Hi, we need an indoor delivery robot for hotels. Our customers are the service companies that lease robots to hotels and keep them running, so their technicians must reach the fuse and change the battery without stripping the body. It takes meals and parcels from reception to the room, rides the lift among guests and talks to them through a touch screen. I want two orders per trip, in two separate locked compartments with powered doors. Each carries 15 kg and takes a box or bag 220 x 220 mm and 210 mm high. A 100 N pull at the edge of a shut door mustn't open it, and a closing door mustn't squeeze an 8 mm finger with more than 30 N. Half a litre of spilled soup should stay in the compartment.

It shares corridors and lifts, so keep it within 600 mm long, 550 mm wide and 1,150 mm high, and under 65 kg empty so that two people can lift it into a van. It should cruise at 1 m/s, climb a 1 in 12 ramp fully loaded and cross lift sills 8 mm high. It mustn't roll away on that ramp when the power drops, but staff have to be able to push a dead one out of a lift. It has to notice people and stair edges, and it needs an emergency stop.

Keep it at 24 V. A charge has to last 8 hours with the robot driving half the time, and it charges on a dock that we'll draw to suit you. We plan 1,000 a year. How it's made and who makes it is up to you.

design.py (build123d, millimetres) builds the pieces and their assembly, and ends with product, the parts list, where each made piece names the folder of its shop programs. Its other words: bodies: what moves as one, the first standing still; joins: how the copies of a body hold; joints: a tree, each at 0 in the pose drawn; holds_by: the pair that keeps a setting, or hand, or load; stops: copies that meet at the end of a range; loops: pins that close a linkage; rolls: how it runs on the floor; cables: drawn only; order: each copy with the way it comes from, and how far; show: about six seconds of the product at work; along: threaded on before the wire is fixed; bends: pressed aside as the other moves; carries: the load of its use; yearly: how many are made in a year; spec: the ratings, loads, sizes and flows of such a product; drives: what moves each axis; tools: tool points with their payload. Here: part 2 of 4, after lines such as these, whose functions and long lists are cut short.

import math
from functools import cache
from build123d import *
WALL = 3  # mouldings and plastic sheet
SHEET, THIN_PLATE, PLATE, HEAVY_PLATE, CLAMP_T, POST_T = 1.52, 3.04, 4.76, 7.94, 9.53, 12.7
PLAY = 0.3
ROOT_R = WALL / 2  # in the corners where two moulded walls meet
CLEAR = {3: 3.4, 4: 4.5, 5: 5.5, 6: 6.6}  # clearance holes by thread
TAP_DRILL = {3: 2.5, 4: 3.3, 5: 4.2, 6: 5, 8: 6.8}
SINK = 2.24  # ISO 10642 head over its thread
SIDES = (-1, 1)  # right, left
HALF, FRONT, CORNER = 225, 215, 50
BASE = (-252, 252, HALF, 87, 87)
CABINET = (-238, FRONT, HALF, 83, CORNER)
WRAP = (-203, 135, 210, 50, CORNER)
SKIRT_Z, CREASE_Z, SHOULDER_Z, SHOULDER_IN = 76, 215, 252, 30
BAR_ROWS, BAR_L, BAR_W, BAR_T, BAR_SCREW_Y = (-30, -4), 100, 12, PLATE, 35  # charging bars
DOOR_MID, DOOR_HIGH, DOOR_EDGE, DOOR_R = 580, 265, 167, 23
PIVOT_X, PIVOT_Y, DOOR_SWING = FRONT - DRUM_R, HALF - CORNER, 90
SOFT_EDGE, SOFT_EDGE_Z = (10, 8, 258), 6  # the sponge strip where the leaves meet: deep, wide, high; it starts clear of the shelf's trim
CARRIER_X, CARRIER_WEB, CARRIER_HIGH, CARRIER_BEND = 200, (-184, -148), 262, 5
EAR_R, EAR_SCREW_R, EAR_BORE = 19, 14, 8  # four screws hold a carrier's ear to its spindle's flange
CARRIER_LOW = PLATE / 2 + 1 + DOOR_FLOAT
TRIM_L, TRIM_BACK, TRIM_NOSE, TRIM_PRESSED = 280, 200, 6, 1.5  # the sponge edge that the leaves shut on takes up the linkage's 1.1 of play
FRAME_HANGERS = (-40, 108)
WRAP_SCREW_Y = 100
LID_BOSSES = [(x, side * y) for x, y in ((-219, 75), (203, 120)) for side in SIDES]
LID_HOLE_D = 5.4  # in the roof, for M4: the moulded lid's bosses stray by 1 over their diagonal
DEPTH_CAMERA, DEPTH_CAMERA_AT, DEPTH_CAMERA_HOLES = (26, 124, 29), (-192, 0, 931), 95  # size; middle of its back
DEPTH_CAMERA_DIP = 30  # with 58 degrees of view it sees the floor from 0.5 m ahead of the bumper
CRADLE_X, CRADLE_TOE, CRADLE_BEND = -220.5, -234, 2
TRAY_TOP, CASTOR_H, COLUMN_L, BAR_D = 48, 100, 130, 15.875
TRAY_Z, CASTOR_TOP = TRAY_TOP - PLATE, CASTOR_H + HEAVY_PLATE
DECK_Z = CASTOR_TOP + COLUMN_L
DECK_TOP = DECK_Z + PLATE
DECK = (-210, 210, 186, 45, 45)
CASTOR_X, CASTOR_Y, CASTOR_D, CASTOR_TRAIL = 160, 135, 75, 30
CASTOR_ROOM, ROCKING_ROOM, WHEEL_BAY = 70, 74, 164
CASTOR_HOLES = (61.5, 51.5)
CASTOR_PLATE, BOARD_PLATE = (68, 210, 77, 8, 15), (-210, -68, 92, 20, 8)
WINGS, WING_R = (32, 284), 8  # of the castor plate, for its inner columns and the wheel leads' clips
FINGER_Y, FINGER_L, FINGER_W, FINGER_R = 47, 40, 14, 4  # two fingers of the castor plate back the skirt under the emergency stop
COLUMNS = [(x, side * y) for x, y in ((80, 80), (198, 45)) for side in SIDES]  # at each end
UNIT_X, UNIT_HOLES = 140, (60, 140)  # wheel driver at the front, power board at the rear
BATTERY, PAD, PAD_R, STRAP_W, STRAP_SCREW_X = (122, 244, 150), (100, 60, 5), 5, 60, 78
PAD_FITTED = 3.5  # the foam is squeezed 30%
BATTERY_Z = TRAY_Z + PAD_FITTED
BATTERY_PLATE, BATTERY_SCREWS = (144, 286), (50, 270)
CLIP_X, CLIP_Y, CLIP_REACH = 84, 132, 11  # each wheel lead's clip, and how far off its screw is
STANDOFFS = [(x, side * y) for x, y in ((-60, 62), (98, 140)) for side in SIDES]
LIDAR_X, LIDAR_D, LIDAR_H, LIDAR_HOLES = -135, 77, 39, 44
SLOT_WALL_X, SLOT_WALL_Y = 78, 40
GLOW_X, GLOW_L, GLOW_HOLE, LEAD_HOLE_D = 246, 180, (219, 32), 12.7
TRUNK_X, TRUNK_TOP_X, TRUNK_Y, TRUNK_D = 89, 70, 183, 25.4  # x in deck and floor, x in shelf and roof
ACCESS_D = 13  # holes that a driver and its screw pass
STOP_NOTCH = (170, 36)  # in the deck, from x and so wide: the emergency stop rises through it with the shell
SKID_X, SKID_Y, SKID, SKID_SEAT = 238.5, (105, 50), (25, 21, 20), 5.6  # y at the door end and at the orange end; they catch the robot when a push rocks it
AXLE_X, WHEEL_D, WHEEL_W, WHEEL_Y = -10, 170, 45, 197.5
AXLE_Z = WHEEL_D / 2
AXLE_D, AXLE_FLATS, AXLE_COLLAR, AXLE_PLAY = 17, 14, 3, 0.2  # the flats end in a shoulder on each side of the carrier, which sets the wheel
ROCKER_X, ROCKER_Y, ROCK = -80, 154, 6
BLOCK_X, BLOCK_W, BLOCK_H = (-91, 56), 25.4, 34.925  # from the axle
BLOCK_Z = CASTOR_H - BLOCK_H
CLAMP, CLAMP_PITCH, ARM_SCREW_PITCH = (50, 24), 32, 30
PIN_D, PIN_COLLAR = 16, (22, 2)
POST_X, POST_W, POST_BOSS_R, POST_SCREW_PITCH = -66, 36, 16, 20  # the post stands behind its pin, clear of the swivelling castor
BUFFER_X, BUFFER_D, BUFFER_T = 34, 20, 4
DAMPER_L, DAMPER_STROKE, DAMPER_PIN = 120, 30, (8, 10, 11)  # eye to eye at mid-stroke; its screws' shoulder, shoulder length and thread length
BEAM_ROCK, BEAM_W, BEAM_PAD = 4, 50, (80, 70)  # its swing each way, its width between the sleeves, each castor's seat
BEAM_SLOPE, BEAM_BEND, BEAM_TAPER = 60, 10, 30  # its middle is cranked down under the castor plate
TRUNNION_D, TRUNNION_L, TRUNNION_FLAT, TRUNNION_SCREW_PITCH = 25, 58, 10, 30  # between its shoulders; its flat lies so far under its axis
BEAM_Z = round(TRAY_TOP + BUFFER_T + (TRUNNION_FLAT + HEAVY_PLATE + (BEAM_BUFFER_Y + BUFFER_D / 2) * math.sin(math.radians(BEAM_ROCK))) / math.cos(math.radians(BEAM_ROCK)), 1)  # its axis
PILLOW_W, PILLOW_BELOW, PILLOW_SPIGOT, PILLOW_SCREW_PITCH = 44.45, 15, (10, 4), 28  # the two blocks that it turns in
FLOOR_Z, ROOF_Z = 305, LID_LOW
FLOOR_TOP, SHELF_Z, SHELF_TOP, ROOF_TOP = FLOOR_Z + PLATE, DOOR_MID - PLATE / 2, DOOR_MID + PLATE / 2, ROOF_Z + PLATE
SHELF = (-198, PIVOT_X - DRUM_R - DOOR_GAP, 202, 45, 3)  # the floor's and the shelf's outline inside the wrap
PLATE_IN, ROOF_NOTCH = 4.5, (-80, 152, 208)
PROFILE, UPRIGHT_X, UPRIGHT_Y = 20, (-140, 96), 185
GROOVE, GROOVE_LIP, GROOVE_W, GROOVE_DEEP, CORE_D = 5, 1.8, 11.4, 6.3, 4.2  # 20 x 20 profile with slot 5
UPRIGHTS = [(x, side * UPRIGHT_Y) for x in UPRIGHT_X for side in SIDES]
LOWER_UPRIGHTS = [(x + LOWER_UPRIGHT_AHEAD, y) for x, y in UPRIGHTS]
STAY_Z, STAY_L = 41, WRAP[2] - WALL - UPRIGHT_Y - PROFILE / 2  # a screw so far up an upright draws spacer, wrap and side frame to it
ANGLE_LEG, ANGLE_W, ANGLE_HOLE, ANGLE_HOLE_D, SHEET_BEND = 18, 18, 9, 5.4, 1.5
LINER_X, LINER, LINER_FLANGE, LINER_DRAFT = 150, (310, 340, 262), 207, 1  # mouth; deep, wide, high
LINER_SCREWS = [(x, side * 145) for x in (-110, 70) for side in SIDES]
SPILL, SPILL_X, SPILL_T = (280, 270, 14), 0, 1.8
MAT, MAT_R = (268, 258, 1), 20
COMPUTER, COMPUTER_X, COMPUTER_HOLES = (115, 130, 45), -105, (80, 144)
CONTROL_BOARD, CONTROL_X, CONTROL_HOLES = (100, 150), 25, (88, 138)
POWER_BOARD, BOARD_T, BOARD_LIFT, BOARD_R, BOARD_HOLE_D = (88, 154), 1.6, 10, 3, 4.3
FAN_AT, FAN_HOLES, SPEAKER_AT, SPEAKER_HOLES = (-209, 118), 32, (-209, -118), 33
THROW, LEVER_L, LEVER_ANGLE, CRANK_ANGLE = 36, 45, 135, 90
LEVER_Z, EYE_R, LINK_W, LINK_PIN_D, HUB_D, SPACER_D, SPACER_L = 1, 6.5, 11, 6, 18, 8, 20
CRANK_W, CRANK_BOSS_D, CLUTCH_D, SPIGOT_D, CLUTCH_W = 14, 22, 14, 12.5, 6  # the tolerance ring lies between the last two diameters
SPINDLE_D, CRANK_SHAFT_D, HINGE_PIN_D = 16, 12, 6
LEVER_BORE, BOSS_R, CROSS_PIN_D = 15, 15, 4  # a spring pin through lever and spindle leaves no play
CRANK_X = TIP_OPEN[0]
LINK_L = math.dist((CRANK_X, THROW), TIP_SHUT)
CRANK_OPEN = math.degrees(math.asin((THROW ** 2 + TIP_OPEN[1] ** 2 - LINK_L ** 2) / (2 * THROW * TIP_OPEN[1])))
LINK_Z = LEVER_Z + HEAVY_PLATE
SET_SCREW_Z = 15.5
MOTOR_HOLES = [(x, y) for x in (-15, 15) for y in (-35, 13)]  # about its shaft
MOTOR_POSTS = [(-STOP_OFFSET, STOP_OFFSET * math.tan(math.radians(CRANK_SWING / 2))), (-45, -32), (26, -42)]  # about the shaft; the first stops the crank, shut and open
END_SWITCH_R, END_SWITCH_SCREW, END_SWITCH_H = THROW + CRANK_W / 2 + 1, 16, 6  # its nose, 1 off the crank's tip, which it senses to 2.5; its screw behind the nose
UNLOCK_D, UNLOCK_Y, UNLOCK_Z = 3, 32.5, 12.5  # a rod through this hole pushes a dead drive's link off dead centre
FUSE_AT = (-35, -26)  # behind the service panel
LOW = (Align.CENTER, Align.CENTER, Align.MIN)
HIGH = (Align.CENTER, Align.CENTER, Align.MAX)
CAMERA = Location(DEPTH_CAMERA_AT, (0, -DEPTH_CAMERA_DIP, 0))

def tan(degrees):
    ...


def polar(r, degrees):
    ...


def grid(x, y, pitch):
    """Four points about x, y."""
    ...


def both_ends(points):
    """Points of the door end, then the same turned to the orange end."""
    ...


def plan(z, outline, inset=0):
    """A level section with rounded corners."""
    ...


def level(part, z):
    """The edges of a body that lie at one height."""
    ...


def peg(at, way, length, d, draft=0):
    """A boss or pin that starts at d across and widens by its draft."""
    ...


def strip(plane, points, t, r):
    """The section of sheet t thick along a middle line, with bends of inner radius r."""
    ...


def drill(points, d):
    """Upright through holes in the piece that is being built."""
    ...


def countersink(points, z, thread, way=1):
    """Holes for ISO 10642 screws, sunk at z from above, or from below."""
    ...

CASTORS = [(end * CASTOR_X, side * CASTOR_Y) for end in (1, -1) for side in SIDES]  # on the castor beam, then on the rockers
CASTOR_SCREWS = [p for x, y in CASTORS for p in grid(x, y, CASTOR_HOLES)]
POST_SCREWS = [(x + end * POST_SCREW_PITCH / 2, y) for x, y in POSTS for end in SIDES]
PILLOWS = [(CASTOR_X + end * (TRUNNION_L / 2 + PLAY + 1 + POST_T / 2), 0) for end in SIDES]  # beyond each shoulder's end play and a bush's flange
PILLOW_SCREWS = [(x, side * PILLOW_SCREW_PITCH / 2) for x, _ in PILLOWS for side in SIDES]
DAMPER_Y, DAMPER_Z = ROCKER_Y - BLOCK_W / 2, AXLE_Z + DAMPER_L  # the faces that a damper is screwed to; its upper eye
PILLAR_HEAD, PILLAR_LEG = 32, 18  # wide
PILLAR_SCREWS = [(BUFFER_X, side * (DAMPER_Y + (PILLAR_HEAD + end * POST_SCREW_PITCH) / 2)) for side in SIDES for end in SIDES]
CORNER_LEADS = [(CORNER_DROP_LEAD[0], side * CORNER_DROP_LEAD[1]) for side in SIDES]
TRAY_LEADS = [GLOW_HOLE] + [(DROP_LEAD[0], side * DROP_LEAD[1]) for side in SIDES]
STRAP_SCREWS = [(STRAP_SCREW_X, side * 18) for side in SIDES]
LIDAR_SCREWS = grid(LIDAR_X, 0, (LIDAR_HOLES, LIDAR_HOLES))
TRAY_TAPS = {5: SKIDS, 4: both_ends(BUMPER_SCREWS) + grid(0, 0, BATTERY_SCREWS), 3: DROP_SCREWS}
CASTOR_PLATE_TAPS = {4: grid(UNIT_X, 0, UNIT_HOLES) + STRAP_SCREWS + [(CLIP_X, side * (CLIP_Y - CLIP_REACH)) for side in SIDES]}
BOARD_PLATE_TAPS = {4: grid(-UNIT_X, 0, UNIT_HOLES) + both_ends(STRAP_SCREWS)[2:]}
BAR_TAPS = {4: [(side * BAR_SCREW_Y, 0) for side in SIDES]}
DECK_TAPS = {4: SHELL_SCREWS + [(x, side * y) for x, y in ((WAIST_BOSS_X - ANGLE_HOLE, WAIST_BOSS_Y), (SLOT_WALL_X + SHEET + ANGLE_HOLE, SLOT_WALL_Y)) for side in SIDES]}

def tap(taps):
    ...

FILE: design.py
def make_tray():
    with BuildPart() as tray:
        extrude(plan(0, BASE), PLATE)
        with BuildSketch():  # wheel bays, room for the beam's castors to swivel and rock, and the hatch that the battery drops out through
            with Locations(*[(AXLE_X, side * (WHEEL_Y + 24)) for side in SIDES]):
                RectangleRounded(WHEEL_BAY, 100, 10)
            with Locations(*CASTORS[:2]):
                SlotOverall(2 * ROCKING_ROOM, 2 * CASTOR_ROOM, rotation=90)
            RectangleRounded(BATTERY[0] + 4, BATTERY[1] + 4, 6)
        extrude(amount=PLATE, mode=Mode.SUBTRACT)
        drill(grid(AXLE_X, 0, (CLAMP_PITCH, 2 * ROCKER_Y)), ACCESS_D)  # under the axle clamps' screws
        drill(CASTORS[2:], 2 * ROCKING_ROOM)
        drill(both_ends(COLUMNS), CLEAR[6])
        drill(TRAY_LEADS, LEAD_HOLE_D)
        drill(CORNER_LEADS, 8)
        countersink(POST_SCREWS, 0, 5, -1)
        tap(TRAY_TAPS)
    return tray.part


def make_battery_plate():
    with BuildPart() as plate:
        with BuildSketch():
            RectangleRounded(*BATTERY_PLATE, 10)
        extrude(amount=THIN_PLATE)
        drill(grid(0, 0, BATTERY_SCREWS), CLEAR[4])
    return plate.part


def make_castor_plate():
    """Stands on the castor beam's pillow blocks; the beam's ends rise beside it."""
    with BuildPart() as plate:
        with BuildSketch() as outline:
            add(plan(0, CASTOR_PLATE))
            with Locations((CASTOR_PLATE[0], 0)):
                RectangleRounded(*WINGS, WING_R, align=(Align.MIN, Align.CENTER))
            fillet(outline.vertices().sort_by_distance((CASTOR_PLATE[0] + WINGS[0], 0, 0))[:2], WING_R)
            with Locations(*[(CASTOR_PLATE[1], side * FINGER_Y) for side in SIDES]):
                Rectangle(FINGER_L, FINGER_W, align=(Align.MIN, Align.CENTER))
            fillet(outline.vertices().filter_by_position(Axis.Y, -FINGER_Y - FINGER_W, FINGER_Y + FINGER_W), FINGER_R)
        extrude(amount=HEAVY_PLATE)
        drill(COLUMNS, CLEAR[6])
        drill(PILLOWS, PILLOW_SPIGOT[0] + PLAY)
        countersink(PILLOW_SCREWS, HEAVY_PLATE, 5)
        tap(CASTOR_PLATE_TAPS)
    return plate.part


def make_board_plate():
    with BuildPart() as plate:
        extrude(plan(0, BOARD_PLATE), HEAVY_PLATE)
        drill(both_ends(COLUMNS)[4:], CLEAR[6])
        tap(BOARD_PLATE_TAPS)
    return plate.part


def make_deck():
    with BuildPart() as deck:
        extrude(plan(0, DECK), PLATE)
        with BuildSketch():  # notches for the trunk and the emergency stop, and windows over the battery and the wheel driver
            with Locations((TRUNK_X, TRUNK_Y)):
                RectangleRounded(TRUNK_D + 14, 2 * TRUNK_D, 10)
            with Locations((STOP_NOTCH[0], 0)):
                RectangleRounded(2 * STOP_NOTCH[1], STOP_NOTCH[1], 4, align=(Align.MIN, Align.CENTER))
            with Locations((0, 0), (UNIT_X + 5, 0)):
                RectangleRounded(70, 108, 12)
        extrude(amount=PLATE, mode=Mode.SUBTRACT)
        drill(grid(UNIT_X, 0, UNIT_HOLES), ACCESS_D)  # over the wheel driver's screws
        drill(both_ends(COLUMNS), CLEAR[6])
        drill(STANDOFFS + POST_SCREWS + PILLAR_SCREWS, CLEAR[5])
        drill(LIDAR_SCREWS, CLEAR[3])
        drill([(LIDAR_X, 0)], 20)
        tap(DECK_TAPS)
    return deck.part


PILLAR_TAP, PILLAR_DRILL = 18, 22  # deep
STANDOFF_L, SLEEVE_L = FLOOR_Z - DECK_TOP, CASTOR_H - TRAY_TOP


def pillar(d, length, thread):
    """A round bar with chamfered ends and a tapped hole in each."""
    with BuildPart() as bar:
        Cylinder(d / 2, length, align=LOW)
        chamfer(bar.edges().filter_by(GeomType.CIRCLE), 0.5)
        for z, way in ((0, 1), (length, -1)):
            add([peg((0, 0, z), (0, 0, way), PILLAR_TAP, thread), peg((0, 0, z), (0, 0, way), PILLAR_DRILL, TAP_DRILL[thread])], mode=Mode.SUBTRACT)
    return bar.part


def make_column():
    return pillar(BAR_D, COLUMN_L, 6)


def make_standoff():
    return pillar(BAR_D, STANDOFF_L, 5)


def make_sleeve():
    with BuildPart() as sleeve:
        Cylinder(BAR_D / 2, SLEEVE_L, align=LOW)
        chamfer(sleeve.edges().filter_by(GeomType.CIRCLE), 0.5)
        drill([(0, 0)], CLEAR[6])
    return sleeve.part


def make_battery_pad():
    with BuildPart() as foam:
        with BuildSketch():
            RectangleRounded(PAD[0], PAD[1], PAD_R)
        extrude(amount=PAD[2])
    return foam.part


STRAP_H = BATTERY_Z + BATTERY[2] + PAD_FITTED - CASTOR_TOP  # inside, over the castor plate and the board plate


def make_battery_strap():
    """A hat over the battery, with a lip down each of its ends."""
    x, y, foot, top = BATTERY[0] / 2 + 1 + SHEET / 2, BATTERY[1] / 2 + 1 + SHEET / 2, SHEET / 2, STRAP_H + SHEET / 2
    toe = STRAP_SCREW_X + 8
    with BuildPart() as strap:
        extrude(strip(Plane.XZ, [(-toe, foot), (-x, foot), (-x, top), (x, top), (x, foot), (toe, foot)], SHEET, SHEET_BEND), STRAP_W / 2, both=True)
        extrude(strip(Plane.YZ, [(-y, top - 20), (-y, top), (y, top), (y, top - 20)], SHEET, SHEET_BEND), STRAP_W / 4, both=True)
        drill(both_ends(STRAP_SCREWS), CLEAR[4])
    return strap.part


def make_angle():
    """The bracket used throughout: its outer corner on the y axis, its legs along x and z."""
    with BuildPart() as angle:
        extrude(strip(Plane.XZ, [(ANGLE_LEG, SHEET / 2), (SHEET / 2, SHEET / 2), (SHEET / 2, ANGLE_LEG)], SHEET, SHEET_BEND), ANGLE_W / 2, both=True)
        add([peg((ANGLE_HOLE, 0, 0), (0, 0, 1), SHEET, ANGLE_HOLE_D), peg((0, 0, ANGLE_HOLE), (1, 0, 0), SHEET, ANGLE_HOLE_D)], mode=Mode.SUBTRACT)
    return angle.part


def make_slot_wall():
    """Shuts the waist toward the lidar slot; x across the robot, y up."""
    half, deck = WRAP[2] - 1, DECK[2] + 3
    outline = [(-half, CREASE_Z + 1), (-deck, CREASE_Z + 1), (-deck, DECK_TOP + 4), (deck, DECK_TOP + 4), (deck, CREASE_Z + 1), (half, CREASE_Z + 1), (half, FLOOR_Z - 3), (-half, FLOOR_Z - 3)]
    with BuildPart() as wall:
        with BuildSketch() as flat:
            Polygon(*outline, align=None)
            fillet(flat.vertices(), 2)
        extrude(amount=SHEET)
        drill([(side * SLOT_WALL_Y, DECK_TOP + ANGLE_HOLE) for side in SIDES], CLEAR[4])
        drill([(-THROW, FLOOR_Z - UNLOCK_Z)], UNLOCK_D)
    return wall.part


def make_charging_bar():
    with BuildPart() as bar:
        with BuildSketch():
            SlotOverall(BAR_L, BAR_W)
        extrude(amount=BAR_T)
        tap(BAR_TAPS)
    return bar.part


# ---------------------------------------------------------------- rockers

RECESS_DEEP, SEAT_DEEP = AXLE_Z - AXLE_FLATS / 2 + PLAY - BLOCK_Z, AXLE_Z + AXLE_FLATS / 2 - BLOCK_Z
RECESS_W, SEAT_W = CLAMP[0] + 2, AXLE_D + 0.1
BUSH_SEAT_D, BUSH_SEAT = PIN_D + 2, (ROCKER_X - AXLE_X, AXLE_Z - BLOCK_Z)  # its x and z in the carrier
CLAMP_SCREWS = [(side * CLAMP_PITCH / 2, 0) for side in SIDES]
DAMPER_SEAT = (BUFFER_X - AXLE_X, AXLE_Z - BLOCK_Z)
ARM_SCREWS = [(BUSH_SEAT[0] + side * ARM_SCREW_PITCH / 2, 0) for side in SIDES]
ARM_CASTOR = (-CASTOR_X - AXLE_X, CASTOR_Y - ROCKER_Y)
ARM_TAPS = {8: grid(*ARM_CASTOR, CASTOR_HOLES), 6: CLAMP_SCREWS}
POST_L, BLIND_TAP, BLIND_DRILL = DECK_Z - TRAY_TOP, 14, 17
PIN_SPIGOT, PIN_PRESSED_D, PIN_RUNNING_D = 15, PIN_D + 0.04, PIN_D - 0.03
SHIM_Z = PIN_COLLAR[1] + BLOCK_W + 2.2  # from the post's face, with 0.2 of end play
PIN_GROOVE_D, PIN_GROOVE_W, PIN_END = 15.2, 1.1, SHIM_Z + 4  # DIN 471, 16 x 1
BUFFER_RISE = (BUFFER_X + BUFFER_D / 2 - ROCKER_X) * math.sin(math.radians(ROCK)) + (CASTOR_TOP + BUFFER_T - AXLE_Z) * math.cos(math.radians(ROCK))
STOP_PILLAR_L = round(DECK_Z - AXLE_Z - BUFFER_RISE, 1)

# Blind threads of each piece: mouths, the way in, thread
CARRIER_THREADS = [([(x, y, BLOCK_H) for x, y in ARM_SCREWS], (0, 0, -1), 6)]
POST_THREADS = [([(x - ROCKER_X, z - AXLE_Z, POST_T / 2) for x, _ in POST_SCREWS[2:]], (0, way, 0), 5) for z, way in ((TRAY_TOP, 1), (DECK_Z, -1))]
PILLAR_THREADS = [([(y - DAMPER_Y, 0, POST_T / 2) for _, y in PILLAR_SCREWS[2:]], (0, -1, 0), 5), ([(0, DAMPER_Z - DECK_Z, POST_T / 2)], (1, 0, 0), 6)]


def tap_blind(mouths, way, thread):
    """Blind tapped holes in the piece that is being built."""
    for mouth in mouths:
        add([peg(mouth, way, BLIND_TAP, thread), peg(mouth, way, BLIND_DRILL, TAP_DRILL[thread])], mode=Mode.SUBTRACT)


def make_wheel_carrier():
    """Rocks on its pin; the axle's flats are clamped in the slot of its underside, z = 0."""
    rear, front = BLOCK_X
    with BuildPart() as carrier:
        with Locations(((rear + front) / 2, 0)):
            Box(front - rear, BLOCK_W, BLOCK_H, align=LOW)
        Box(RECESS_W, BLOCK_W, RECESS_DEEP, align=LOW, mode=Mode.SUBTRACT)
        Box(SEAT_W, BLOCK_W, SEAT_DEEP, align=LOW, mode=Mode.SUBTRACT)
        add(peg((BUSH_SEAT[0], -BLOCK_W, BUSH_SEAT[1]), (0, 1, 0), 2 * BLOCK_W, BUSH_SEAT_D), mode=Mode.SUBTRACT)  # H7
        chamfer(carrier.edges().filter_by(GeomType.CIRCLE), 0.5)
        drill(CLAMP_SCREWS, CLEAR[6])
        add(peg((DAMPER_SEAT[0], -BLOCK_W, DAMPER_SEAT[1]), (0, 1, 0), 2 * BLOCK_W, 6), mode=Mode.SUBTRACT)  # tapped through, so that it serves either side
        tap_blind(*CARRIER_THREADS[0])
    return carrier.part


def make_castor_arm():
    """The left one, about the axle; turned over it is the right. The axle clamp's screws and the castor's go into it."""
    x, y = ARM_CASTOR
    nose, heel, inner, outer, half = x - 40, x + 40, y - 35, y + 35, BLOCK_W / 2
    with BuildPart() as arm:
        with BuildSketch() as flat:
            Polygon((BLOCK_X[1], -half), (BLOCK_X[1], outer), (nose, outer), (nose, inner), (heel, inner), (BUSH_SEAT[0] - POST_BOSS_R, -half), align=None)
            fillet(flat.vertices(), 5)
        extrude(amount=HEAVY_PLATE)
        drill(ARM_SCREWS, CLEAR[6])
        tap(ARM_TAPS)
    return arm.part


def make_rocker_post():
    """Stands between tray and deck, with the rocker's pin pressed in; about that pin, y up."""
    with BuildPart() as post:
        with BuildSketch():
            with Locations((POST_X - ROCKER_X, TRAY_TOP - AXLE_Z)):
                Rectangle(POST_W, POST_L, align=(Align.CENTER, Align.MIN))
            Circle(POST_BOSS_R)
        extrude(amount=POST_T)
        drill([(0, 0)], PIN_D)  # H7
        chamfer(post.edges().filter_by(GeomType.CIRCLE).group_by(SortBy.RADIUS)[0], 0.5)
        for threads in POST_THREADS:
            tap_blind(*threads)
    return post.part


def make_rocker_pin():
    """Its collar sits on the post's face, z = 0."""
    with BuildPart() as pin:
        add([peg((0, 0, 0), (0, 0, -1), PIN_SPIGOT, PIN_PRESSED_D), peg((0, 0, 0), (0, 0, 1), PIN_COLLAR[1], PIN_COLLAR[0]), peg((0, 0, 0), (0, 0, 1), PIN_END, PIN_RUNNING_D)])
        chamfer(level(pin, -PIN_SPIGOT) + level(pin, PIN_END), 0.5)
        with Locations((0, 0, SHIM_Z + 1)):
            add(ring(2 * PIN_D, PIN_GROOVE_D, PIN_GROOVE_W), mode=Mode.SUBTRACT)
    return pin.part


def make_axle_clamp():
    with BuildPart() as clamp:
        with BuildSketch():
            RectangleRounded(*CLAMP, 4)
        extrude(amount=CLAMP_T)
        drill(CLAMP_SCREWS, CLEAR[6])
    return clamp.part


def ring(outer, inner, length):
    with BuildPart() as tube:
        Cylinder(outer / 2, length, align=LOW)
        drill([(0, 0)], inner)
    return tube.part


def make_buffer():
    with BuildPart() as buffer:
        Cylinder(BUFFER_D / 2, BUFFER_T, align=LOW)
    return buffer.part


def make_stop_pillar():
    """Hangs from the deck, y = 0, over the rocker's tail; its head carries the damper on the edge x = 0."""
    with BuildPart() as stop:
        with BuildSketch() as flat:
            Rectangle(PILLAR_HEAD, DECK_Z - DAMPER_Z + 8, align=(Align.MIN, Align.MAX))
            with Locations((BLOCK_W / 2, 0)):
                Rectangle(PILLAR_LEG, STOP_PILLAR_L, align=(Align.CENTER, Align.MAX))
            fillet(flat.vertices().group_by(Axis.Y)[1], 1.5)
        extrude(amount=POST_T)
        for threads in PILLAR_THREADS:
            tap_blind(*threads)
    return stop.part


# ---------------------------------------------------------------- castor beam

BEAM_DROP = CASTOR_TOP - BEAM_Z + TRUNNION_FLAT
BEAM_TAPS = [(x - CASTOR_X, y) for x, y in CASTOR_SCREWS[:8]]
TRUNNION_SCREWS = [(end * TRUNNION_SCREW_PITCH / 2, 0) for end in SIDES]

SADDLE_W = BEAM_W + 0.4
TRUNNION_JOURNAL = (PIN_D - 0.08, 14)  # diameter, length; its play lets the two pillow blocks stand a little out of line
TRUNNION_THREADS = [([(x, y, -TRUNNION_FLAT) for x, y in TRUNNION_SCREWS], (0, 0, 1), 6)]
PILLOW_THREADS = [([(0, y, 0) for _, y in PILLOW_SCREWS[:2]], (0, 0, -1), 5)]
PILLOW_BORE_Z = BEAM_Z - CASTOR_H


def make_castor_beam():
    """z = 0 under its middle. Each slope widens from the middle's width to a castor's seat."""
    low, high = HEAVY_PLATE / 2, BEAM_DROP + HEAVY_PLATE / 2
    knee = CASTOR_Y - BEAM_PAD[1] / 2 - (BEAM_BEND + HEAVY_PLATE / 2) * tan(BEAM_SLOPE / 2)
    foot, tip = knee - BEAM_DROP / tan(BEAM_SLOPE), CASTOR_Y + BEAM_PAD[1] / 2
    slope = Plane((0, (foot + knee) / 2, (low + high) / 2)).rotated((BEAM_SLOPE, 0, 0))
    with BuildPart() as beam:
        extrude(strip(Plane.YZ, [(0, low), (foot, low), (knee, high), (tip, high)], HEAVY_PLATE, BEAM_BEND), BEAM_PAD[0] / 2, both=True)
        with BuildSketch(slope):
            Polygon((BEAM_W / 2, -tip), (BEAM_PAD[0] / 2, -tip), (BEAM_PAD[0] / 2, BEAM_TAPER / 2), (BEAM_W / 2, -BEAM_TAPER / 2), align=None)
            mirror(about=Plane.YZ)
        extrude(amount=tip, both=True, mode=Mode.SUBTRACT)
        fillet(beam.edges().filter_by(Axis(slope.origin, slope.z_dir)) + beam.edges().filter_by(Axis.Z).group_by(Axis.Y)[-1], 5)
        mirror(about=Plane.XZ)
        drill(TRUNNION_SCREWS, CLEAR[6])
        tap({8: BEAM_TAPS})
    return beam.part


def make_trunnion():
    """Along x. Its saddle straddles the beam, and its shoulders run against the bushes' flanges."""
    d, long = TRUNNION_JOURNAL
    with BuildPart() as trunnion:
        with Locations(Plane.YZ):
            Cylinder(TRUNNION_D / 2, TRUNNION_L)
            Cylinder(d / 2, TRUNNION_L + 2 * long)
        rims = trunnion.edges().filter_by(GeomType.CIRCLE).sort_by(Axis.X)
        chamfer([rims[0], rims[-1]], 0.5)
        with Locations((0, 0, -TRUNNION_FLAT)):
            Box(SADDLE_W, TRUNNION_D, TRUNNION_D, align=HIGH, mode=Mode.SUBTRACT)
        tap_blind(*TRUNNION_THREADS[0])
    return trunnion.part


def make_pillow_block():
    """Its seat lies under the castor plate, z = 0, and its spigot stands in it; the bush lies along x."""
    with BuildPart() as pillow:
        Box(POST_T, PILLOW_W, PILLOW_BELOW - PILLOW_BORE_Z, align=HIGH)
        add(peg((-POST_T, 0, PILLOW_BORE_Z), (1, 0, 0), 2 * POST_T, BUSH_SEAT_D), mode=Mode.SUBTRACT)  # H7
        chamfer(pillow.edges().filter_by(GeomType.CIRCLE), 0.5)
        Cylinder(PILLOW_SPIGOT[0] / 2, PILLOW_SPIGOT[1], align=LOW)
        chamfer(level(pillow, PILLOW_SPIGOT[1]), 0.5)
        tap_blind(*PILLOW_THREADS[0])
    return pillow.part


# ---------------------------------------------------------------- cabinet frame and liners

PIVOTS = [(PIVOT_X, side * PIVOT_Y) for side in SIDES]
END_SWITCH_ANGLES = (180 + CRANK_ANGLE, CRANK_OPEN)  # shut, open
END_SWITCH_SCREWS = [(CRANK_X + x, y) for x, y in (polar(END_SWITCH_R + END_SWITCH_SCREW, a) for a in END_SWITCH_ANGLES)]
SPACERS = [(CRANK_X + x, y) for x, y in MOTOR_POSTS]
DRIVE_BORES, DRIVE_TAPS = {SPINDLE_D + 2: PIVOTS, CRANK_SHAFT_D + 2: [(CRANK_X, 0)]}, {4: SPACERS, 3: END_SWITCH_SCREWS}


def turned_over(points):
    return [(x, -y) for x, y in points]


HANGERS = [(x, side) for x in FRAME_HANGERS for side in SIDES]
CAMERA_FOOT = [(CRADLE_TOE + 5, side * 35) for side in SIDES]
LIGHT_X, LIGHT_Y, LIGHT_L, LIGHT_HOLE_X = -90, 183, 70, -33
FLOOR_TAPS = {thread: turned_over(points) for thread, points in DRIVE_TAPS.items()}
FLOOR_TAPS[4] += LINER_SCREWS + [(WRAP[0] + WALL + ANGLE_HOLE, side * WRAP_SCREW_Y) for side in SIDES]
SHELF_TAPS, SHELF_NOSE, PIN_HOLE_D = {4: LINER_SCREWS}, FRONT - WALL + TRIM_PRESSED - TRIM_NOSE, HINGE_PIN_D + 0.03
ROOF_TAPS = {4: DRIVE_TAPS[4] + [(x, side * (WRAP[2] - ANGLE_HOLE)) for x, side in HANGERS] + CAMERA_FOOT + grid(COMPUTER_X, 0, COMPUTER_HOLES) + grid(CONTROL_X, 0, CONTROL_HOLES),
             3: DRIVE_TAPS[3] + grid(*FAN_AT, (FAN_HOLES, FAN_HOLES)) + grid(*SPEAKER_AT, (SPEAKER_HOLES, SPEAKER_HOLES))}


def make_floor():
    with BuildPart() as floor:
        extrude(plan(0, (SHELF[0], ROOF_NOTCH[1] + 5, *SHELF[2:])), PLATE)
        extrude(split(plan(0, CABINET, PLATE_IN), Plane.YZ.offset(ROOF_NOTCH[1]), mode=Mode.PRIVATE), PLATE)
        drill(LOWER_UPRIGHTS, CLEAR[5])
        for d, points in DRIVE_BORES.items():
            drill(points, d)  # H7
        drill([(TRUNK_X, TRUNK_Y)], TRUNK_D)
        countersink(STANDOFFS, PLATE, 5)
        tap(FLOOR_TAPS)
    return floor.part


def make_shelf():
    """Its round ears take the doors' hinge pins; the leaves' drums turn about them, into the slot behind each."""
    with BuildPart() as shelf:
        with BuildSketch():
            add(plan(0, SHELF))
            Rectangle(PIVOT_X, 2 * (PIVOT_Y - 7), align=(Align.MIN, Align.CENTER))
            with Locations((PIVOT_X, 0)):
                SlotCenterToCenter(2 * PIVOT_Y, 2 * (SHELF_NOSE - PIVOT_X), rotation=90)
        extrude(amount=PLATE)
        drill(UPRIGHTS + LOWER_UPRIGHTS, CLEAR[5])
        drill(PIVOTS, PIN_HOLE_D)  # reamed
        drill([(TRUNK_TOP_X, TRUNK_Y)], TRUNK_D)
        tap(SHELF_TAPS)
    return shelf.part


def make_roof():
    rear, front, half = ROOF_NOTCH
    with BuildPart() as roof:
        extrude(plan(0, CABINET, PLATE_IN), PLATE)
        with BuildSketch():
            with Locations(*[((rear + front) / 2, side * (half + 20)) for side in SIDES]):  # for the side frames
                RectangleRounded(front - rear, 40, 3)
            with Locations(FAN_AT, SPEAKER_AT), GridLocations(0, 10, 1, 3):  # grilles
                SlotOverall(26, 5)
            with Locations(*[(x, side * 209) for x in (-145, -107) for side in SIDES]):  # air inlets
                SlotOverall(32, 8)
        extrude(amount=PLATE, mode=Mode.SUBTRACT)
        drill(UPRIGHTS, CLEAR[5])
        drill(LID_BOSSES, LID_HOLE_D)
        for d, points in DRIVE_BORES.items():
            drill(points, d)  # H7
        drill([(TRUNK_TOP_X, TRUNK_Y)], TRUNK_D)
        drill([(LIGHT_HOLE_X, side * LIGHT_Y) for side in SIDES], LEAD_HOLE_D)
        tap(ROOF_TAPS)
    return roof.part


def profile_outline():
    """The upright's section: a square with a T-slot in each side."""
    face, web = PROFILE / 2, 1.1
    half = [(face, GROOVE / 2), (face - GROOVE_LIP, GROOVE / 2), (face - GROOVE_LIP, GROOVE_W / 2), (GROOVE_W / 2 + web, GROOVE_W / 2), (face - GROOVE_DEEP, face - GROOVE_DEEP - web)]
    side = [(face, 1 - face), *[(x, -y) for x, y in half], *half[::-1], (face, face - 1)]
    return [p for c, s in ((1, 0), (0, 1), (-1, 0), (0, -1)) for p in [(c * x - s * y, s * x + c * y) for x, y in side]]


LOWER_UPRIGHT_L, UPPER_UPRIGHT_L, UPRIGHT_TAP = SHELF_Z - FLOOR_TOP, ROOF_Z - SHELF_TOP, 14


def upright(length):
    with BuildPart() as bar:
        with BuildSketch():
            Polygon(*profile_outline(), align=None)
            Circle(CORE_D / 2, mode=Mode.SUBTRACT)
        extrude(amount=length)
        add([peg((0, 0, 0), (0, 0, 1), UPRIGHT_TAP, 5), peg((0, 0, length), (0, 0, -1), UPRIGHT_TAP, 5)], mode=Mode.SUBTRACT)
        add(peg((0, -PROFILE, STAY_Z), (0, 1, 0), 2 * PROFILE, CLEAR[4]), mode=Mode.SUBTRACT)
    return bar.part


def make_lower_upright():
    return upright(LOWER_UPRIGHT_L)


def make_upper_upright():
    return upright(UPPER_UPRIGHT_L)


@cache
def liner_body(w=0):
    """The bay as a solid with a level floor on z = 0, or the room w inside it."""
    deep, wide, high = LINER

    def section(x):
        less = 2 * (LINER_X - x) * tan(LINER_DRAFT)
        with BuildSketch(Plane.YZ.offset(x)) as sketch:
            with Locations((0, (high - less) / 2)):
                RectangleRounded(wide - less - 2 * w, high - less - 2 * w, 15 - w)
        return sketch.sketch
    with BuildPart() as body:
        loft([section(LINER_X - deep - 10), section(LINER_X + w)], ruled=True)
        split(bisect_by=Plane((LINER_X - deep + w, 0, high / 2), z_dir=(1, 0, tan(LINER_DRAFT))))  # the back is square to the middle line
        fillet(body.faces().sort_by(Axis.X)[0].edges(), 10 - w)
    return body.part


@cache
def moulded_liner():
    with BuildPart() as liner:
        add(liner_body())
        with BuildSketch(Plane.YZ.offset(LINER_X)):  # the flange hides the uprights, and keeps fingers from behind the leaves' drums
            with Locations((0, LINER[2] / 2)):
                RectangleRounded(2 * LINER_FLANGE, LINER[2] - 2, 4)
        extrude(amount=-WALL, taper=2)
        fillet(liner.edges(Select.NEW).group_by(Axis.X)[0], ROOT_R)
        add(liner_body(WALL), mode=Mode.SUBTRACT)
    return liner.part


def make_liner():
    with BuildPart() as liner:
        add(moulded_liner())
        add([peg((x, y, 0), (0, 0, 1), 2 * WALL, CLEAR[4]) for x, y in LINER_SCREWS], mode=Mode.SUBTRACT)
        add([peg((x, y, 0), (0, 0, 1), 2 * WALL, ACCESS_D) for x, y in STANDOFFS], mode=Mode.SUBTRACT)  # over the four screws that hold the cabinet
    return liner.part


def spill_body(w=0):
    long, wide, high = SPILL
    outline = (-long / 2, long / 2, wide / 2, 25, 25)
    with BuildPart() as body:
        loft([plan(w, outline, w * 1.035 + (high - w) * tan(15)), plan(high + w, outline, w * 1.035 - w * tan(15))], ruled=True)
        fillet(level(body, w), 6 - w)
    return body.part


def make_spill_tray():
    with BuildPart() as tray:
        add(spill_body())
        add(spill_body(SPILL_T), mode=Mode.SUBTRACT)
    return tray.part


def make_bay_mat():
    """Keeps the spill tray from sliding."""
    with BuildPart() as mat:
        with BuildSketch():
            RectangleRounded(MAT[0], MAT[1], MAT_R)
        extrude(amount=MAT[2])
    return mat.part


def make_camera_bracket():
    """Holds the depth camera tilted, and shuts the lid's opening under it; where it stands in the robot."""
    top, corner = ((CAMERA * Pos(SHEET / 2, 0, z)).position for z in (4.5, -DEPTH_CAMERA[2] / 2 - CRADLE_BEND - SHEET / 2))
    foot, knee = ROOF_TOP + SHEET / 2, corner.Z - (corner.X - CRADLE_X) * tan(DEPTH_CAMERA_DIP)
    path = [(CRADLE_TOE, foot), (CRADLE_X, foot), (CRADLE_X, knee), (corner.X, corner.Z), (top.X, top.Z)]
    with BuildPart() as bracket:
        extrude(strip(Plane.XZ, path, SHEET, CRADLE_BEND), DEPTH_CAMERA[1] / 2, both=True)
        drill(CAMERA_FOOT, CLEAR[4])
        with BuildSketch(Plane(CAMERA * Plane.YZ.location)):
            with GridLocations(DEPTH_CAMERA_HOLES, 0, 2, 1):
                Circle(CLEAR[4] / 2)
            RectangleRounded(18, 18, 3)  # for the plug
        extrude(amount=SHEET, mode=Mode.SUBTRACT)
    return bracket.part


# ---------------------------------------------------------------- door drives

JOURNAL_D, HUB_JOURNAL_D, LEVER_SEAT_D, EAR_PILOT = SPINDLE_D - 0.04, CRANK_SHAFT_D - 0.04, LEVER_BORE - 0.03, (EAR_BORE - 0.04, 3)
LOWER_FOOT, UPPER_FOOT = FLOOR_Z - DOOR_MID + CARRIER_HIGH, DOOR_MID + CARRIER_HIGH - ROOF_TOP  # where each meets its door carrier
FLANGE_T, FLANGE_SCREWS, CROSS_PIN_Z = -PLATE - 1 - LOWER_FOOT, [polar(EAR_SCREW_R, 90 * k) for k in range(4)], LEVER_Z + HEAVY_PLATE / 2
HUB_H, HUB_JOURNAL, HUB_BORE = SPACER_L - 0.5 - LEVER_Z, 5, 8.03  # reamed, for the gear motor's 8 mm shaft
HUB_REAMED, HUB_DRILLED, HUB_DRILL = 11, 12, 7.8
HINGE_HEAD, HINGE_SHANK = (10, 2), (HINGE_PIN_D - 0.04, 20)  # diameter, length
HINGE_GROOVE_D, HINGE_GROOVE_W, HINGE_GROOVE_Z = 5, 0.8, 0.3 - CARRIER_LOW - PLATE / 2  # DIN 6799, 5; the groove's foot, under the head


def spindle(foot):
    """z = 0 on the plate's outer face. The lever is pinned on its end; the door carrier is screwed to its flange, with the leaf set flush."""
    with BuildPart() as shaft:
        add([peg((0, 0, foot), (0, 0, 1), length, d) for d, length in ((2 * EAR_R, FLANGE_T), (JOURNAL_D, LEVER_Z - foot), (LEVER_SEAT_D, LINK_Z - foot))])
        add(peg((0, 0, foot), (0, 0, -1), EAR_PILOT[1], EAR_PILOT[0]))
        chamfer(level(shaft, LINK_Z) + level(shaft, foot - EAR_PILOT[1]), 0.5)
        drill(FLANGE_SCREWS, 5)
        add(peg((0, -EAR_R, CROSS_PIN_Z), (0, 1, 0), 2 * EAR_R, CROSS_PIN_D), mode=Mode.SUBTRACT)
    return shaft.part


def make_upper_spindle():
    """The door hangs from it, and its lever lies on the bush."""
    return spindle(UPPER_FOOT)


def make_lower_spindle():
    """The door stands on its flange."""
    return spindle(LOWER_FOOT)


def make_hinge_pin():
    """Its head stands on z = 0. Its clip lies between the shelf and the upper door's ear, where no finger reaches."""
    with BuildPart() as pin:
        Cylinder(HINGE_HEAD[0] / 2, HINGE_HEAD[1], align=LOW)
        Cylinder(HINGE_SHANK[0] / 2, HINGE_SHANK[1], align=HIGH)
        chamfer(level(pin, -HINGE_SHANK[1]), 0.5)
        with Locations((0, 0, HINGE_GROOVE_Z)):
            add(ring(HINGE_HEAD[0], HINGE_GROOVE_D, HINGE_GROOVE_W), mode=Mode.SUBTRACT)
    return pin.part


def make_lever():
    with BuildPart() as lever:
        with BuildSketch():
            SlotCenterPoint((LEVER_L / 2, 0), (LEVER_L, 0), 2 * EYE_R)
            Circle(BOSS_R)
        extrude(amount=HEAVY_PLATE)
        drill([(0, 0)], LEVER_BORE)  # H7
        drill([(LEVER_L, 0)], 5)
        add(peg((0, -EAR_R, HEAVY_PLATE / 2), (0, 1, 0), 2 * EAR_R, CROSS_PIN_D), mode=Mode.SUBTRACT)
    return lever.part


def make_link():
    """A pull of 100 N at a leaf's edge puts 550 N along it; it buckles at 7 kN."""
    with BuildPart() as link:
        with BuildSketch():
            with Locations((LINK_L / 2, 0)):
                Rectangle(LINK_L, LINK_W)
            with Locations((0, 0), (LINK_L, 0)):
                Circle(EYE_R)
        extrude(amount=PLATE)
        drill([(0, 0), (LINK_L, 0)], LINK_PIN_D + 2)  # H7
    return link.part


def make_crank():
    """A pin at each end. It sits on the hub's tolerance ring, which slips when an open leaf is forced."""
    with BuildPart() as crank:
        with BuildSketch():
            SlotCenterToCenter(2 * THROW, CRANK_W)
            Circle(CRANK_BOSS_D / 2)
        extrude(amount=HEAVY_PLATE)
        drill([(0, 0)], CLUTCH_D)  # H7
        drill([(side * THROW, 0) for side in SIDES], 5)
    return crank.part


def make_crank_hub():
    """Its journal leads the links' thrust into the plate, its spigot takes the tolerance ring, and a set screw bears on the motor shaft's flat."""
    with BuildPart() as hub:
        Cylinder(HUB_JOURNAL_D / 2, HUB_JOURNAL, align=HIGH)
        chamfer(level(hub, -HUB_JOURNAL), 0.5)
        Cylinder(SPIGOT_D / 2, HEAVY_PLATE, align=LOW)
        add(peg((0, 0, HEAVY_PLATE), (0, 0, 1), HUB_H - HEAVY_PLATE, HUB_D))
        add([peg((0, 0, HUB_H), (0, 0, -1), HUB_REAMED, HUB_BORE), peg((0, 0, HUB_H), (0, 0, -1), HUB_DRILLED, HUB_DRILL)], mode=Mode.SUBTRACT)
        add(peg((0, 0, SET_SCREW_Z - LEVER_Z), (0, 1, 0), HUB_D, 4), mode=Mode.SUBTRACT)
    return hub.part


def make_motor_plate():
    """About the motor's shaft."""
    (ax, ay), (bx, by), (cx, cy) = MOTOR_POSTS
    with BuildPart() as plate:
        with BuildSketch() as flat:
            Polygon((23, 21), (ax + 5, ay + 7), (ax - 6, ay + 7), (bx - 7, by + 5), (bx - 7, by - 6), (cx + 7, cy - 8), align=None)
            fillet(flat.vertices(), 5)
        extrude(amount=PLATE)
        drill([(0, 0)], 14)
        drill(MOTOR_POSTS, CLEAR[4])
        countersink(MOTOR_HOLES, 0, 4, -1)
    return plate.part


# ---------------------------------------------------------------- boards


def board(size, holes):
    with BuildPart() as bare:
        with BuildSketch():
            RectangleRounded(*size, BOARD_R)
        extrude(amount=BOARD_T)
        drill(grid(0, 0, holes), BOARD_HOLE_D)
    return bare.part


def make_power_board():
    with BuildPart() as bare:
        add(board(POWER_BOARD, UNIT_HOLES))
        drill([FUSE_AT], 2.4)  # for the fuse holder's peg
    return bare.part


def make_control_board():
    return board(CONTROL_BOARD, CONTROL_HOLES)


# ---------------------------------------------------------------- standard parts


def turned(points):
    """A solid of revolution about z from r, z points."""
    with BuildPart() as solid:
        with BuildSketch(Plane.XZ):
            Polygon(*points, align=None)
        revolve(axis=Axis.Z)
    return solid.part


def hex_socket(z, flats, deep):
    with BuildSketch(Plane.XY.offset(z)) as socket:
        RegularPolygon(flats / 2, 6, major_radius=False)
    return Solid.extrude(socket.sketch.face(), (0, 0, -deep))


def shank(d, length):
    return [(0, -length), (0.39 * d, -length), (d / 2, 0.12 * d - length)]


@cache
def make_button_screw(d, length):
    """ISO 7380."""
    head, high, key = {3: (5.7, 1.65, 2), 4: (7.6, 2.2, 2.5), 5: (9.5, 2.75, 3), 6: (10.5, 3.3, 4), 8: (14, 4.4, 5)}[d]
    with BuildPart() as screw:
        with BuildSketch(Plane.XZ):
            with BuildLine():
                Polyline((0.65 * key, high), (0, high), *shank(d, length), (d / 2, 0), (head / 2, 0), (head / 2, 0.15 * high))
                RadiusArc((head / 2, 0.15 * high), (0.65 * key, high), -0.55 * head)
            make_face()
        revolve(axis=Axis.Z)
        add(hex_socket(high, key, 0.6 * high), mode=Mode.SUBTRACT)
    return screw.part


@cache
def make_cap_screw(d, length):
    """ISO 4762."""
    head, key = {4: (7, 3), 5: (8.5, 4), 6: (10, 5)}[d]
    with BuildPart() as screw:
        add(turned([*shank(d, length), (d / 2, 0), (head / 2, 0), (head / 2, 0.9 * d), (0.45 * head, d), (0, d)]))
        add(hex_socket(d, key, 0.55 * d), mode=Mode.SUBTRACT)
    return screw.part


@cache
def make_sunk_screw(d, length):
    """ISO 10642."""
    with BuildPart() as screw:
        add(turned([*shank(d, length), (d / 2, (1 - SINK) * d / 2), (SINK * d / 2, 0), (0, 0)]))
        add(hex_socket(0, {4: 2.5, 5: 3}[d], 0.44 * d), mode=Mode.SUBTRACT)
    return screw.part


@cache
def make_tapping_screw(length=13):
    """4.2, pan head."""
    with BuildPart() as screw:
        add(turned([(0, -length), (0.4, -length), (2.1, 3.4 - length), (2.1, 0), (4, 0), (4, 2), (2.6, 3.5), (0, 3.5)]))
        with Locations((0, 0, 3.5)):
            Box(4.4, 1, 4, mode=Mode.SUBTRACT)
            Box(1, 4.4, 4, mode=Mode.SUBTRACT)
    return screw.part


def make_set_screw():
    """ISO 4026, M4 x 6."""
    with BuildPart() as screw:
        add(turned([*shank(4, 6), (2, 0), (0, 0)]))
        add(hex_socket(0, 2, 1.6), mode=Mode.SUBTRACT)
    return screw.part


def make_link_pin():
    """Shoulder screw 6 x 6 with a low head and 6 mm of M5."""
    r = LINK_PIN_D / 2 - 0.01
    with BuildPart() as screw:
        add(turned([*shank(5, 6), (2.5, 0), (r, 0), (r, 6), (5, 6), (5, 8.5), (4.5, 9), (0, 9)]))
        add(hex_socket(9, 3, 2), mode=Mode.SUBTRACT)
    return screw.part


def make_damper_pin():
    """ISO 7379 shoulder screw with M6; its shoulder stands on z = 0."""
    d, long, threaded = DAMPER_PIN
    r, top = d / 2 - 0.01, long + 5.5
    with BuildPart() as screw:
        add(turned([*shank(6, threaded), (3, 0), (r, 0), (r, long), (6.5, long), (6.5, top - 0.5), (6, top), (0, top)]))
        add(hex_socket(top, 4, 3.3), mode=Mode.SUBTRACT)
    return screw.part


def make_cross_pin():
    """ISO 8752, as it sits in its hole; it hangs from z = 0, and its slot faces -y, in the line of the load."""
    long, wall = 2 * BOSS_R, 0.8
    with BuildPart() as pin:
        Cylinder(CROSS_PIN_D / 2, long, align=HIGH)
        chamfer(pin.edges().filter_by(GeomType.CIRCLE), 0.75, wall / 2)
        drill([(0, 0)], CROSS_PIN_D - 2 * wall)
        Box(0.48, CROSS_PIN_D, long, align=(Align.CENTER, Align.MAX, Align.MAX), mode=Mode.SUBTRACT)
    return pin.part


def make_hinge_clip():
    """DIN 6799, 5, open toward +x."""
    with BuildPart() as clip:
        with BuildSketch():
            Circle(5.5)
            Circle(HINGE_GROOVE_D / 2, mode=Mode.SUBTRACT)
            Rectangle(6, 4.1, align=(Align.MIN, Align.CENTER), mode=Mode.SUBTRACT)
        extrude(amount=0.7)
    return clip.part


def make_circlip():
    """DIN 471, 16 x 1, as it sits in its groove."""
    inner = PIN_GROOVE_D / 2
    with BuildPart() as clip:
        with BuildSketch():
            with Locations((0, 0.44)):
                Circle(inner + 1.76)
            with Locations((0, -0.6 * inner)):
                Rectangle(10.1, inner, align=(Align.CENTER, Align.MAX))  # the lugs
            Circle(inner + 3.7, mode=Mode.INTERSECT)
            Circle(inner, mode=Mode.SUBTRACT)
            Rectangle(3.3, 2 * inner, align=(Align.CENTER, Align.MAX), mode=Mode.SUBTRACT)
        extrude(amount=1)
        drill([(side * 3.35, -9) for side in SIDES], 1.7)
    return clip.part


@cache
def make_bush(bore, length, flange):
    """Flanged polymer bush, wall 1; the flange stands on z = 0."""
    r = bore / 2
    return turned([(r + 0.01, 1 - length), (r + 0.7, 1 - length), (r + 1, 1.5 - length), (r + 1, 0), (flange / 2, 0), (flange / 2, 1), (r + 0.3, 1), (r + 0.01, 0.7)])


def make_clutch_ring():
    """Tolerance ring as fitted: a band on the spigot, whose waves press on the bore."""
    with BuildPart() as spring:
        Cylinder(SPIGOT_D / 2 + 0.3, CLUTCH_W, align=LOW)
        with Locations((0, 0, CLUTCH_W / 2)), PolarLocations(CLUTCH_D / 2 - 0.7, 16):
            Cylinder(0.8, CLUTCH_W - 1.5)
        Cylinder(CLUTCH_D / 2 + 0.02, CLUTCH_W, align=LOW, mode=Mode.INTERSECT)
        drill([(0, 0)], SPIGOT_D - 0.04)
    return spring.part


@cache
def make_grommet(hole, bore):
    """Nylon snap bushing; its flange stands on z = 0, and four fingers catch under the plate."""
    r, under = hole / 2, -PLATE - 0.05
    with BuildPart() as grommet:
        add(turned([(bore / 2, under - 2.5), (r - 0.5, under - 2.5), (r + 0.4, under), (r - 0.05, under), (r - 0.05, 0), (r + 1, 0), (r + 1, 1.5), (bore / 2 + 0.8, 1.5), (bore / 2, 0.7)]))
        with Locations((0, 0, -0.5)), PolarLocations(r, 4):
            Box(r, 1.5, 2 * PLATE, align=HIGH, mode=Mode.SUBTRACT)
    return grommet.part


def make_edge_trim():
    """Sponge rubber U section on the shelf's nose, flush with the upper liner's floor; z = 0 in the shelf's middle."""
    with BuildPart() as trim:
        with BuildSketch(Plane.XZ) as section:
            with Locations((TRIM_BACK, 0)):
                Rectangle(FRONT - WALL + TRIM_PRESSED - TRIM_BACK, PLATE + 2 * WALL, align=(Align.MIN, Align.CENTER))
            fillet(section.vertices(), 1.5)
            with Locations((TRIM_BACK, 0)):
                Rectangle(SHELF_NOSE - TRIM_BACK, PLATE, align=(Align.MIN, Align.CENTER), mode=Mode.SUBTRACT)
        extrude(amount=TRIM_L / 2, both=True)
    return trim.part


def make_soft_edge():
    """Sponge strip that keeps the leaves' hard edges off a finger."""
    return block(SOFT_EDGE)


def make_skid():
    """Rubber foot; it hangs from z = 0."""
    seat_d, tip_d, high = SKID
    with BuildPart() as foot:
        with Locations((0, 0, -high / 2)):
            Cone(tip_d / 2, seat_d / 2, high)
        fillet(level(foot, -high), 1.9)
        drill([(0, 0)], 5.3)
        add([peg((0, 0, -SKID_SEAT), (0, 0, -1), high, 11), make_skid_washer()], mode=Mode.SUBTRACT)
    return foot.part


def make_skid_washer():
    """Moulded into the skid."""
    return turned([(2.65, -SKID_SEAT), (6.3, -SKID_SEAT), (6.3, 1 - SKID_SEAT), (2.65, 1 - SKID_SEAT)])


def make_rivet_nut():
    """M4, its flat head on z = 0; drawn without the collar that its neck folds to"""
    return turned([(2, -10), (2.55, -10), (2.95, -9.6), (2.95, 0), (4.5, 0), (4.5, 1), (2.35, 1), (2.35, -5.5), (2, -5.5)])


def make_lead_clip():
    """P-clip for a lead of 6 that runs along y."""
    with BuildPart() as clip:
        with BuildSketch(Plane.XZ):
            with Locations((0, 4.2)):
                Circle(4.2)
            Rectangle(CLIP_REACH + 5, 2.6, align=Align.MIN)
            with Locations((0, 4.2)):
                Circle(3, mode=Mode.SUBTRACT)
        extrude(amount=5, both=True)
        fillet(clip.edges().filter_by(Axis.Z).group_by(Axis.X)[-1], 4)
        drill([(CLIP_REACH, 0)], 4.4)
    return clip.part


def make_clinch_nut():
    return turned([(2, -0.9), (2.7, -0.9), (2.7, 0), (3.95, 0), (3.95, 2), (2, 2)])


def make_insert():
    return turned([(2, -8), (2.5, -8), (2.5, 0), (2, 0)])


def make_slot_nut():
    """Slot 5, M4; its shoulders lie on z = 0 and the groove runs along x."""
    half = [(2.7, -3.7), (4, -2.4), (4, 0), (2.4, 0), (2.4, 0.8)]
    with BuildPart() as nut:
        with BuildSketch(Plane.YZ.offset(-4)):
            Polygon(*half, *[(-y, z) for y, z in half[::-1]], align=None)
        extrude(amount=11.5)
        with Locations((5.9, 0, -3.5)):
            Sphere(1)  # the sprung ball, which presses on the groove's floor
        drill([(0, 0)], 4)
    return nut.part


def make_ring_terminal():
    with BuildPart() as lug:
        with BuildSketch():
            SlotCenterPoint((2, 0), (4, 0), 8)
        extrude(amount=1.6)
        add(peg((7, 0, 2.1), (1, 0, 0), 7, 4.2))
        drill([(0, 0)], 4.3)
    return lug.part


def block(size, at=(0, 0, 0), radius=0):
    """A box that stands on at, with rounded upright edges."""
    with BuildPart() as box:
        with Locations(at):
            Box(*size, align=LOW)
        if radius:
            fillet(box.edges().filter_by(Axis.Z), radius)
    return box.part


# ---------------------------------------------------------------- 6.5 inch hub motor: z along the axle, pointing out of the robot

HUB_R, MAGNET_R, STACK, BEARING_Z = 70, 61, 24, (-18, 7)  # inside
MAGNET_T, BACK_IRON = 2.5, 3  # the steel ring behind the magnets carries their flux from pole to pole
DRUM_BORE_R = MAGNET_R + MAGNET_T + BACK_IRON
AXLE_L, ELBOW_L = WHEEL_Y - ROCKER_Y + BLOCK_W / 2 + AXLE_COLLAR, 12
LEAD_Y = WHEEL_Y - AXLE_L - ELBOW_L / 2


def hub_window():
    """Where the lead and the release lever leave the axle's bore."""
    return block((12, 5, 4), (6, 0, 2.5))


def make_hub_axle():
    """Hollow, with flats along x. The elbow on its inner end takes the lead from below and the release cable from above."""
    with BuildPart() as axle:
        add(turned([(0, BEARING_Z[1] + 10), (0, -AXLE_L), (AXLE_D / 2 - 0.5, -AXLE_L), (AXLE_D / 2, 0.5 - AXLE_L), (AXLE_D / 2, BEARING_Z[1] + 10)]))
        with Locations(*[(0, side * (AXLE_FLATS / 2 + 2), ROCKER_Y - WHEEL_Y) for side in SIDES]):
            Box(AXLE_D, 4, BLOCK_W + AXLE_PLAY, mode=Mode.SUBTRACT)
        add(block((12, 13, ELBOW_L), (0, 0, -AXLE_L - ELBOW_L), 3))
        add([peg((0, 0, -AXLE_L), (0, 0, 1), AXLE_L + BEARING_Z[1], 8), hub_window()], mode=Mode.SUBTRACT)
    return axle.part


def make_hub_stator():
    """27 wound teeth on a steel spider."""
    with BuildPart() as stator:
        add(turned([(AXLE_D / 2, -8), (11, -8), (11, -2), (38, -2), (38, -STACK / 2), (44, -STACK / 2), (44, STACK / 2), (38, STACK / 2), (38, 2), (11, 2), (11, 7), (AXLE_D / 2, 7)]))
        with PolarLocations(51.5, 27):
            Box(17, 8.5, STACK + 5)
        add(hub_window(), mode=Mode.SUBTRACT)
    return stator.part


def make_hub_encoder():
    return turned([(20, -5), (35, -5), (35, -2), (20, -2)])


def make_hub_brake():
    """Coil, springs and pressure plate, on the stator's spider; drawn released."""
    return turned([(24, 2), (37, 2), (37, 14.8), (24, 14.8)])

def make_hub_release():
    with BuildPart() as release:
        add([block((23, 4, 2), (12.5, 0, 4.3)), peg((3.1, 0, -AXLE_L), (0, 0, 1), AXLE_L + 5, 1.5)])
        Cylinder(24, 2 * AXLE_L, mode=Mode.INTERSECT)
    return release.part


def make_hub_lining():
    """The brake's friction ring, bonded into the drum."""
    return turned([(26, 15), (37, 15), (37, 17), (26, 17)])


def make_hub_magnets():
    """30 poles on a steel ring, bonded into the drum."""
    with BuildPart() as magnets:
        add(turned([(MAGNET_R, -STACK / 2), (DRUM_BORE_R, -STACK / 2), (DRUM_BORE_R, STACK / 2), (MAGNET_R, STACK / 2)]))
        with PolarLocations(MAGNET_R, 30):
            Box(2 * MAGNET_T, 1.5, STACK, mode=Mode.SUBTRACT)
    return magnets.part


def make_hub_drum():
    rim, seat = DRUM_BORE_R, BEARING_Z[1]
    return turned([(0, 22), (0, seat + 12), (15, seat + 12), (15, seat + 10), (17.5, seat + 10), (17.5, seat), (22, seat), (24, 17), (rim, 17), (rim, -18), (HUB_R, -18), (HUB_R, 21), (58, 21), (55, 19.5), (28, 19.5), (24, 22)])


def make_hub_cover():
    seat = BEARING_Z[0]
    return turned([(14, -23), (24, -23), (26, -21), (HUB_R, -21), (HUB_R, -18), (24, -18), (22, seat + 10), (17.5, seat + 10), (17.5, seat), (14, seat)])


def make_hub_seal():
    return turned([(AXLE_D / 2 + 0.02, -22.5), (14, -22.5), (14, -18.5), (12.5, -18.5), (12.5, -21), (AXLE_D / 2 + 0.02, -20.5)])


def make_hub_tyre():
    with BuildPart() as tyre:
        with BuildSketch(Plane.XZ) as section:
            with Locations(((HUB_R + AXLE_Z) / 2, 0)):
                Rectangle(AXLE_Z - HUB_R, WHEEL_W)
            fillet(section.vertices().group_by(Axis.X)[-1], 9)
            with Locations((AXLE_Z, -7), (AXLE_Z, 7)):
                Circle(1.5, mode=Mode.SUBTRACT)
        revolve(axis=Axis.Z)
    return tyre.part


def make_bearing_inner():
    """6003."""
    return ring(22.8, AXLE_D, 10)


def make_bearing_outer():
    return ring(35, 22.9, 10)


# ---------------------------------------------------------------- oil damper: its upper eye about z, the rod toward +x


def damper_eye():
    d, long, _ = DAMPER_PIN
    return Pos(0, 0, 0.1 - long / 2) * ring(14, d + 0.04, long - 0.2)


def make_damper_tube():
    with BuildPart() as tube:
        add([damper_eye(), peg((5, 0, 0), (1, 0, 0), 6, 8), peg((11, 0, 0), (1, 0, 0), 64, 15)])
        add(peg((25, 0, 0), (1, 0, 0), DAMPER_L, 6.06), mode=Mode.SUBTRACT)
    return tube.part


def make_damper_rod():
    tip = 25 + DAMPER_STROKE / 2
    with BuildPart() as rod:
        add([Pos(DAMPER_L, 0, 0) * damper_eye(), peg((tip, 0, 0), (1, 0, 0), DAMPER_L - 5 - tip, 6)])
    return rod.part


# ---------------------------------------------------------------- swivel castor: the plate's top on z = 0, the wheel trailing at -x

CASTOR_AXLE = Location((-CASTOR_TRAIL, 0, CASTOR_D / 2 - CASTOR_H), (90, 0, 0))
CASTOR_SHEET, CASTOR_CROWN = 2.5, -11.5


def make_castor_top():
    with BuildPart() as top:
        add(block((77, 67, CASTOR_SHEET), (0, 0, -CASTOR_SHEET), 6))
        drill(grid(0, 0, CASTOR_HOLES), 8.2)
        add(turned([(0, -1), (18, -1), (18, -CASTOR_SHEET), (23, -6.9), (5, -6.9), (5, -14.1), (7.4, -14.1), (4.8, -16.5), (0, -16.5)]))  # upper race and king pin
    return top.part


def make_castor_fork():
    axle = CASTOR_AXLE.position
    with BuildPart() as fork:
        crown = CASTOR_CROWN - CASTOR_SHEET / 2
        extrude(strip(Plane.YZ, [(-17.25, -CASTOR_H), (-17.25, crown), (17.25, crown), (17.25, -CASTOR_H)], CASTOR_SHEET, 3.75), CASTOR_D, both=True)
        with BuildSketch(Plane.XZ) as leg:
            Polygon((-25, CASTOR_CROWN + 1), (axle.X - 12, axle.Z - 10), (axle.X + 10, axle.Z - 10), (25, -20), (25, CASTOR_CROWN + 1), align=None)
            fillet(leg.vertices().group_by(Axis.Y)[0], 8)
        extrude(amount=CASTOR_D, both=True, mode=Mode.INTERSECT)
        add(turned([(0, CASTOR_CROWN), (25, CASTOR_CROWN), (23, -7), (0, -7)]))  # lower race
        add(peg((0, 0, -20), (0, 0, 1), 20, 10.2), mode=Mode.SUBTRACT)
        with Locations(CASTOR_AXLE):
            Cylinder(4, 48)
        add([CASTOR_AXLE * hex_socket(z, 13, 5) for z in (23.5, -18.5)])
    return fork.part


def make_castor_wheel():
    half = [(4.1, 15.8), (9, 15.8), (9, 5), (25, 5), (25, 12.5), (CASTOR_D / 2, 12.5)]
    with BuildPart() as wheel:
        add(CASTOR_AXLE * turned(half + [(r, -z) for r, z in half[::-1]]))
        fillet(wheel.edges().filter_by(GeomType.CIRCLE).group_by(SortBy.RADIUS)[-1], 4)
    return wheel.part
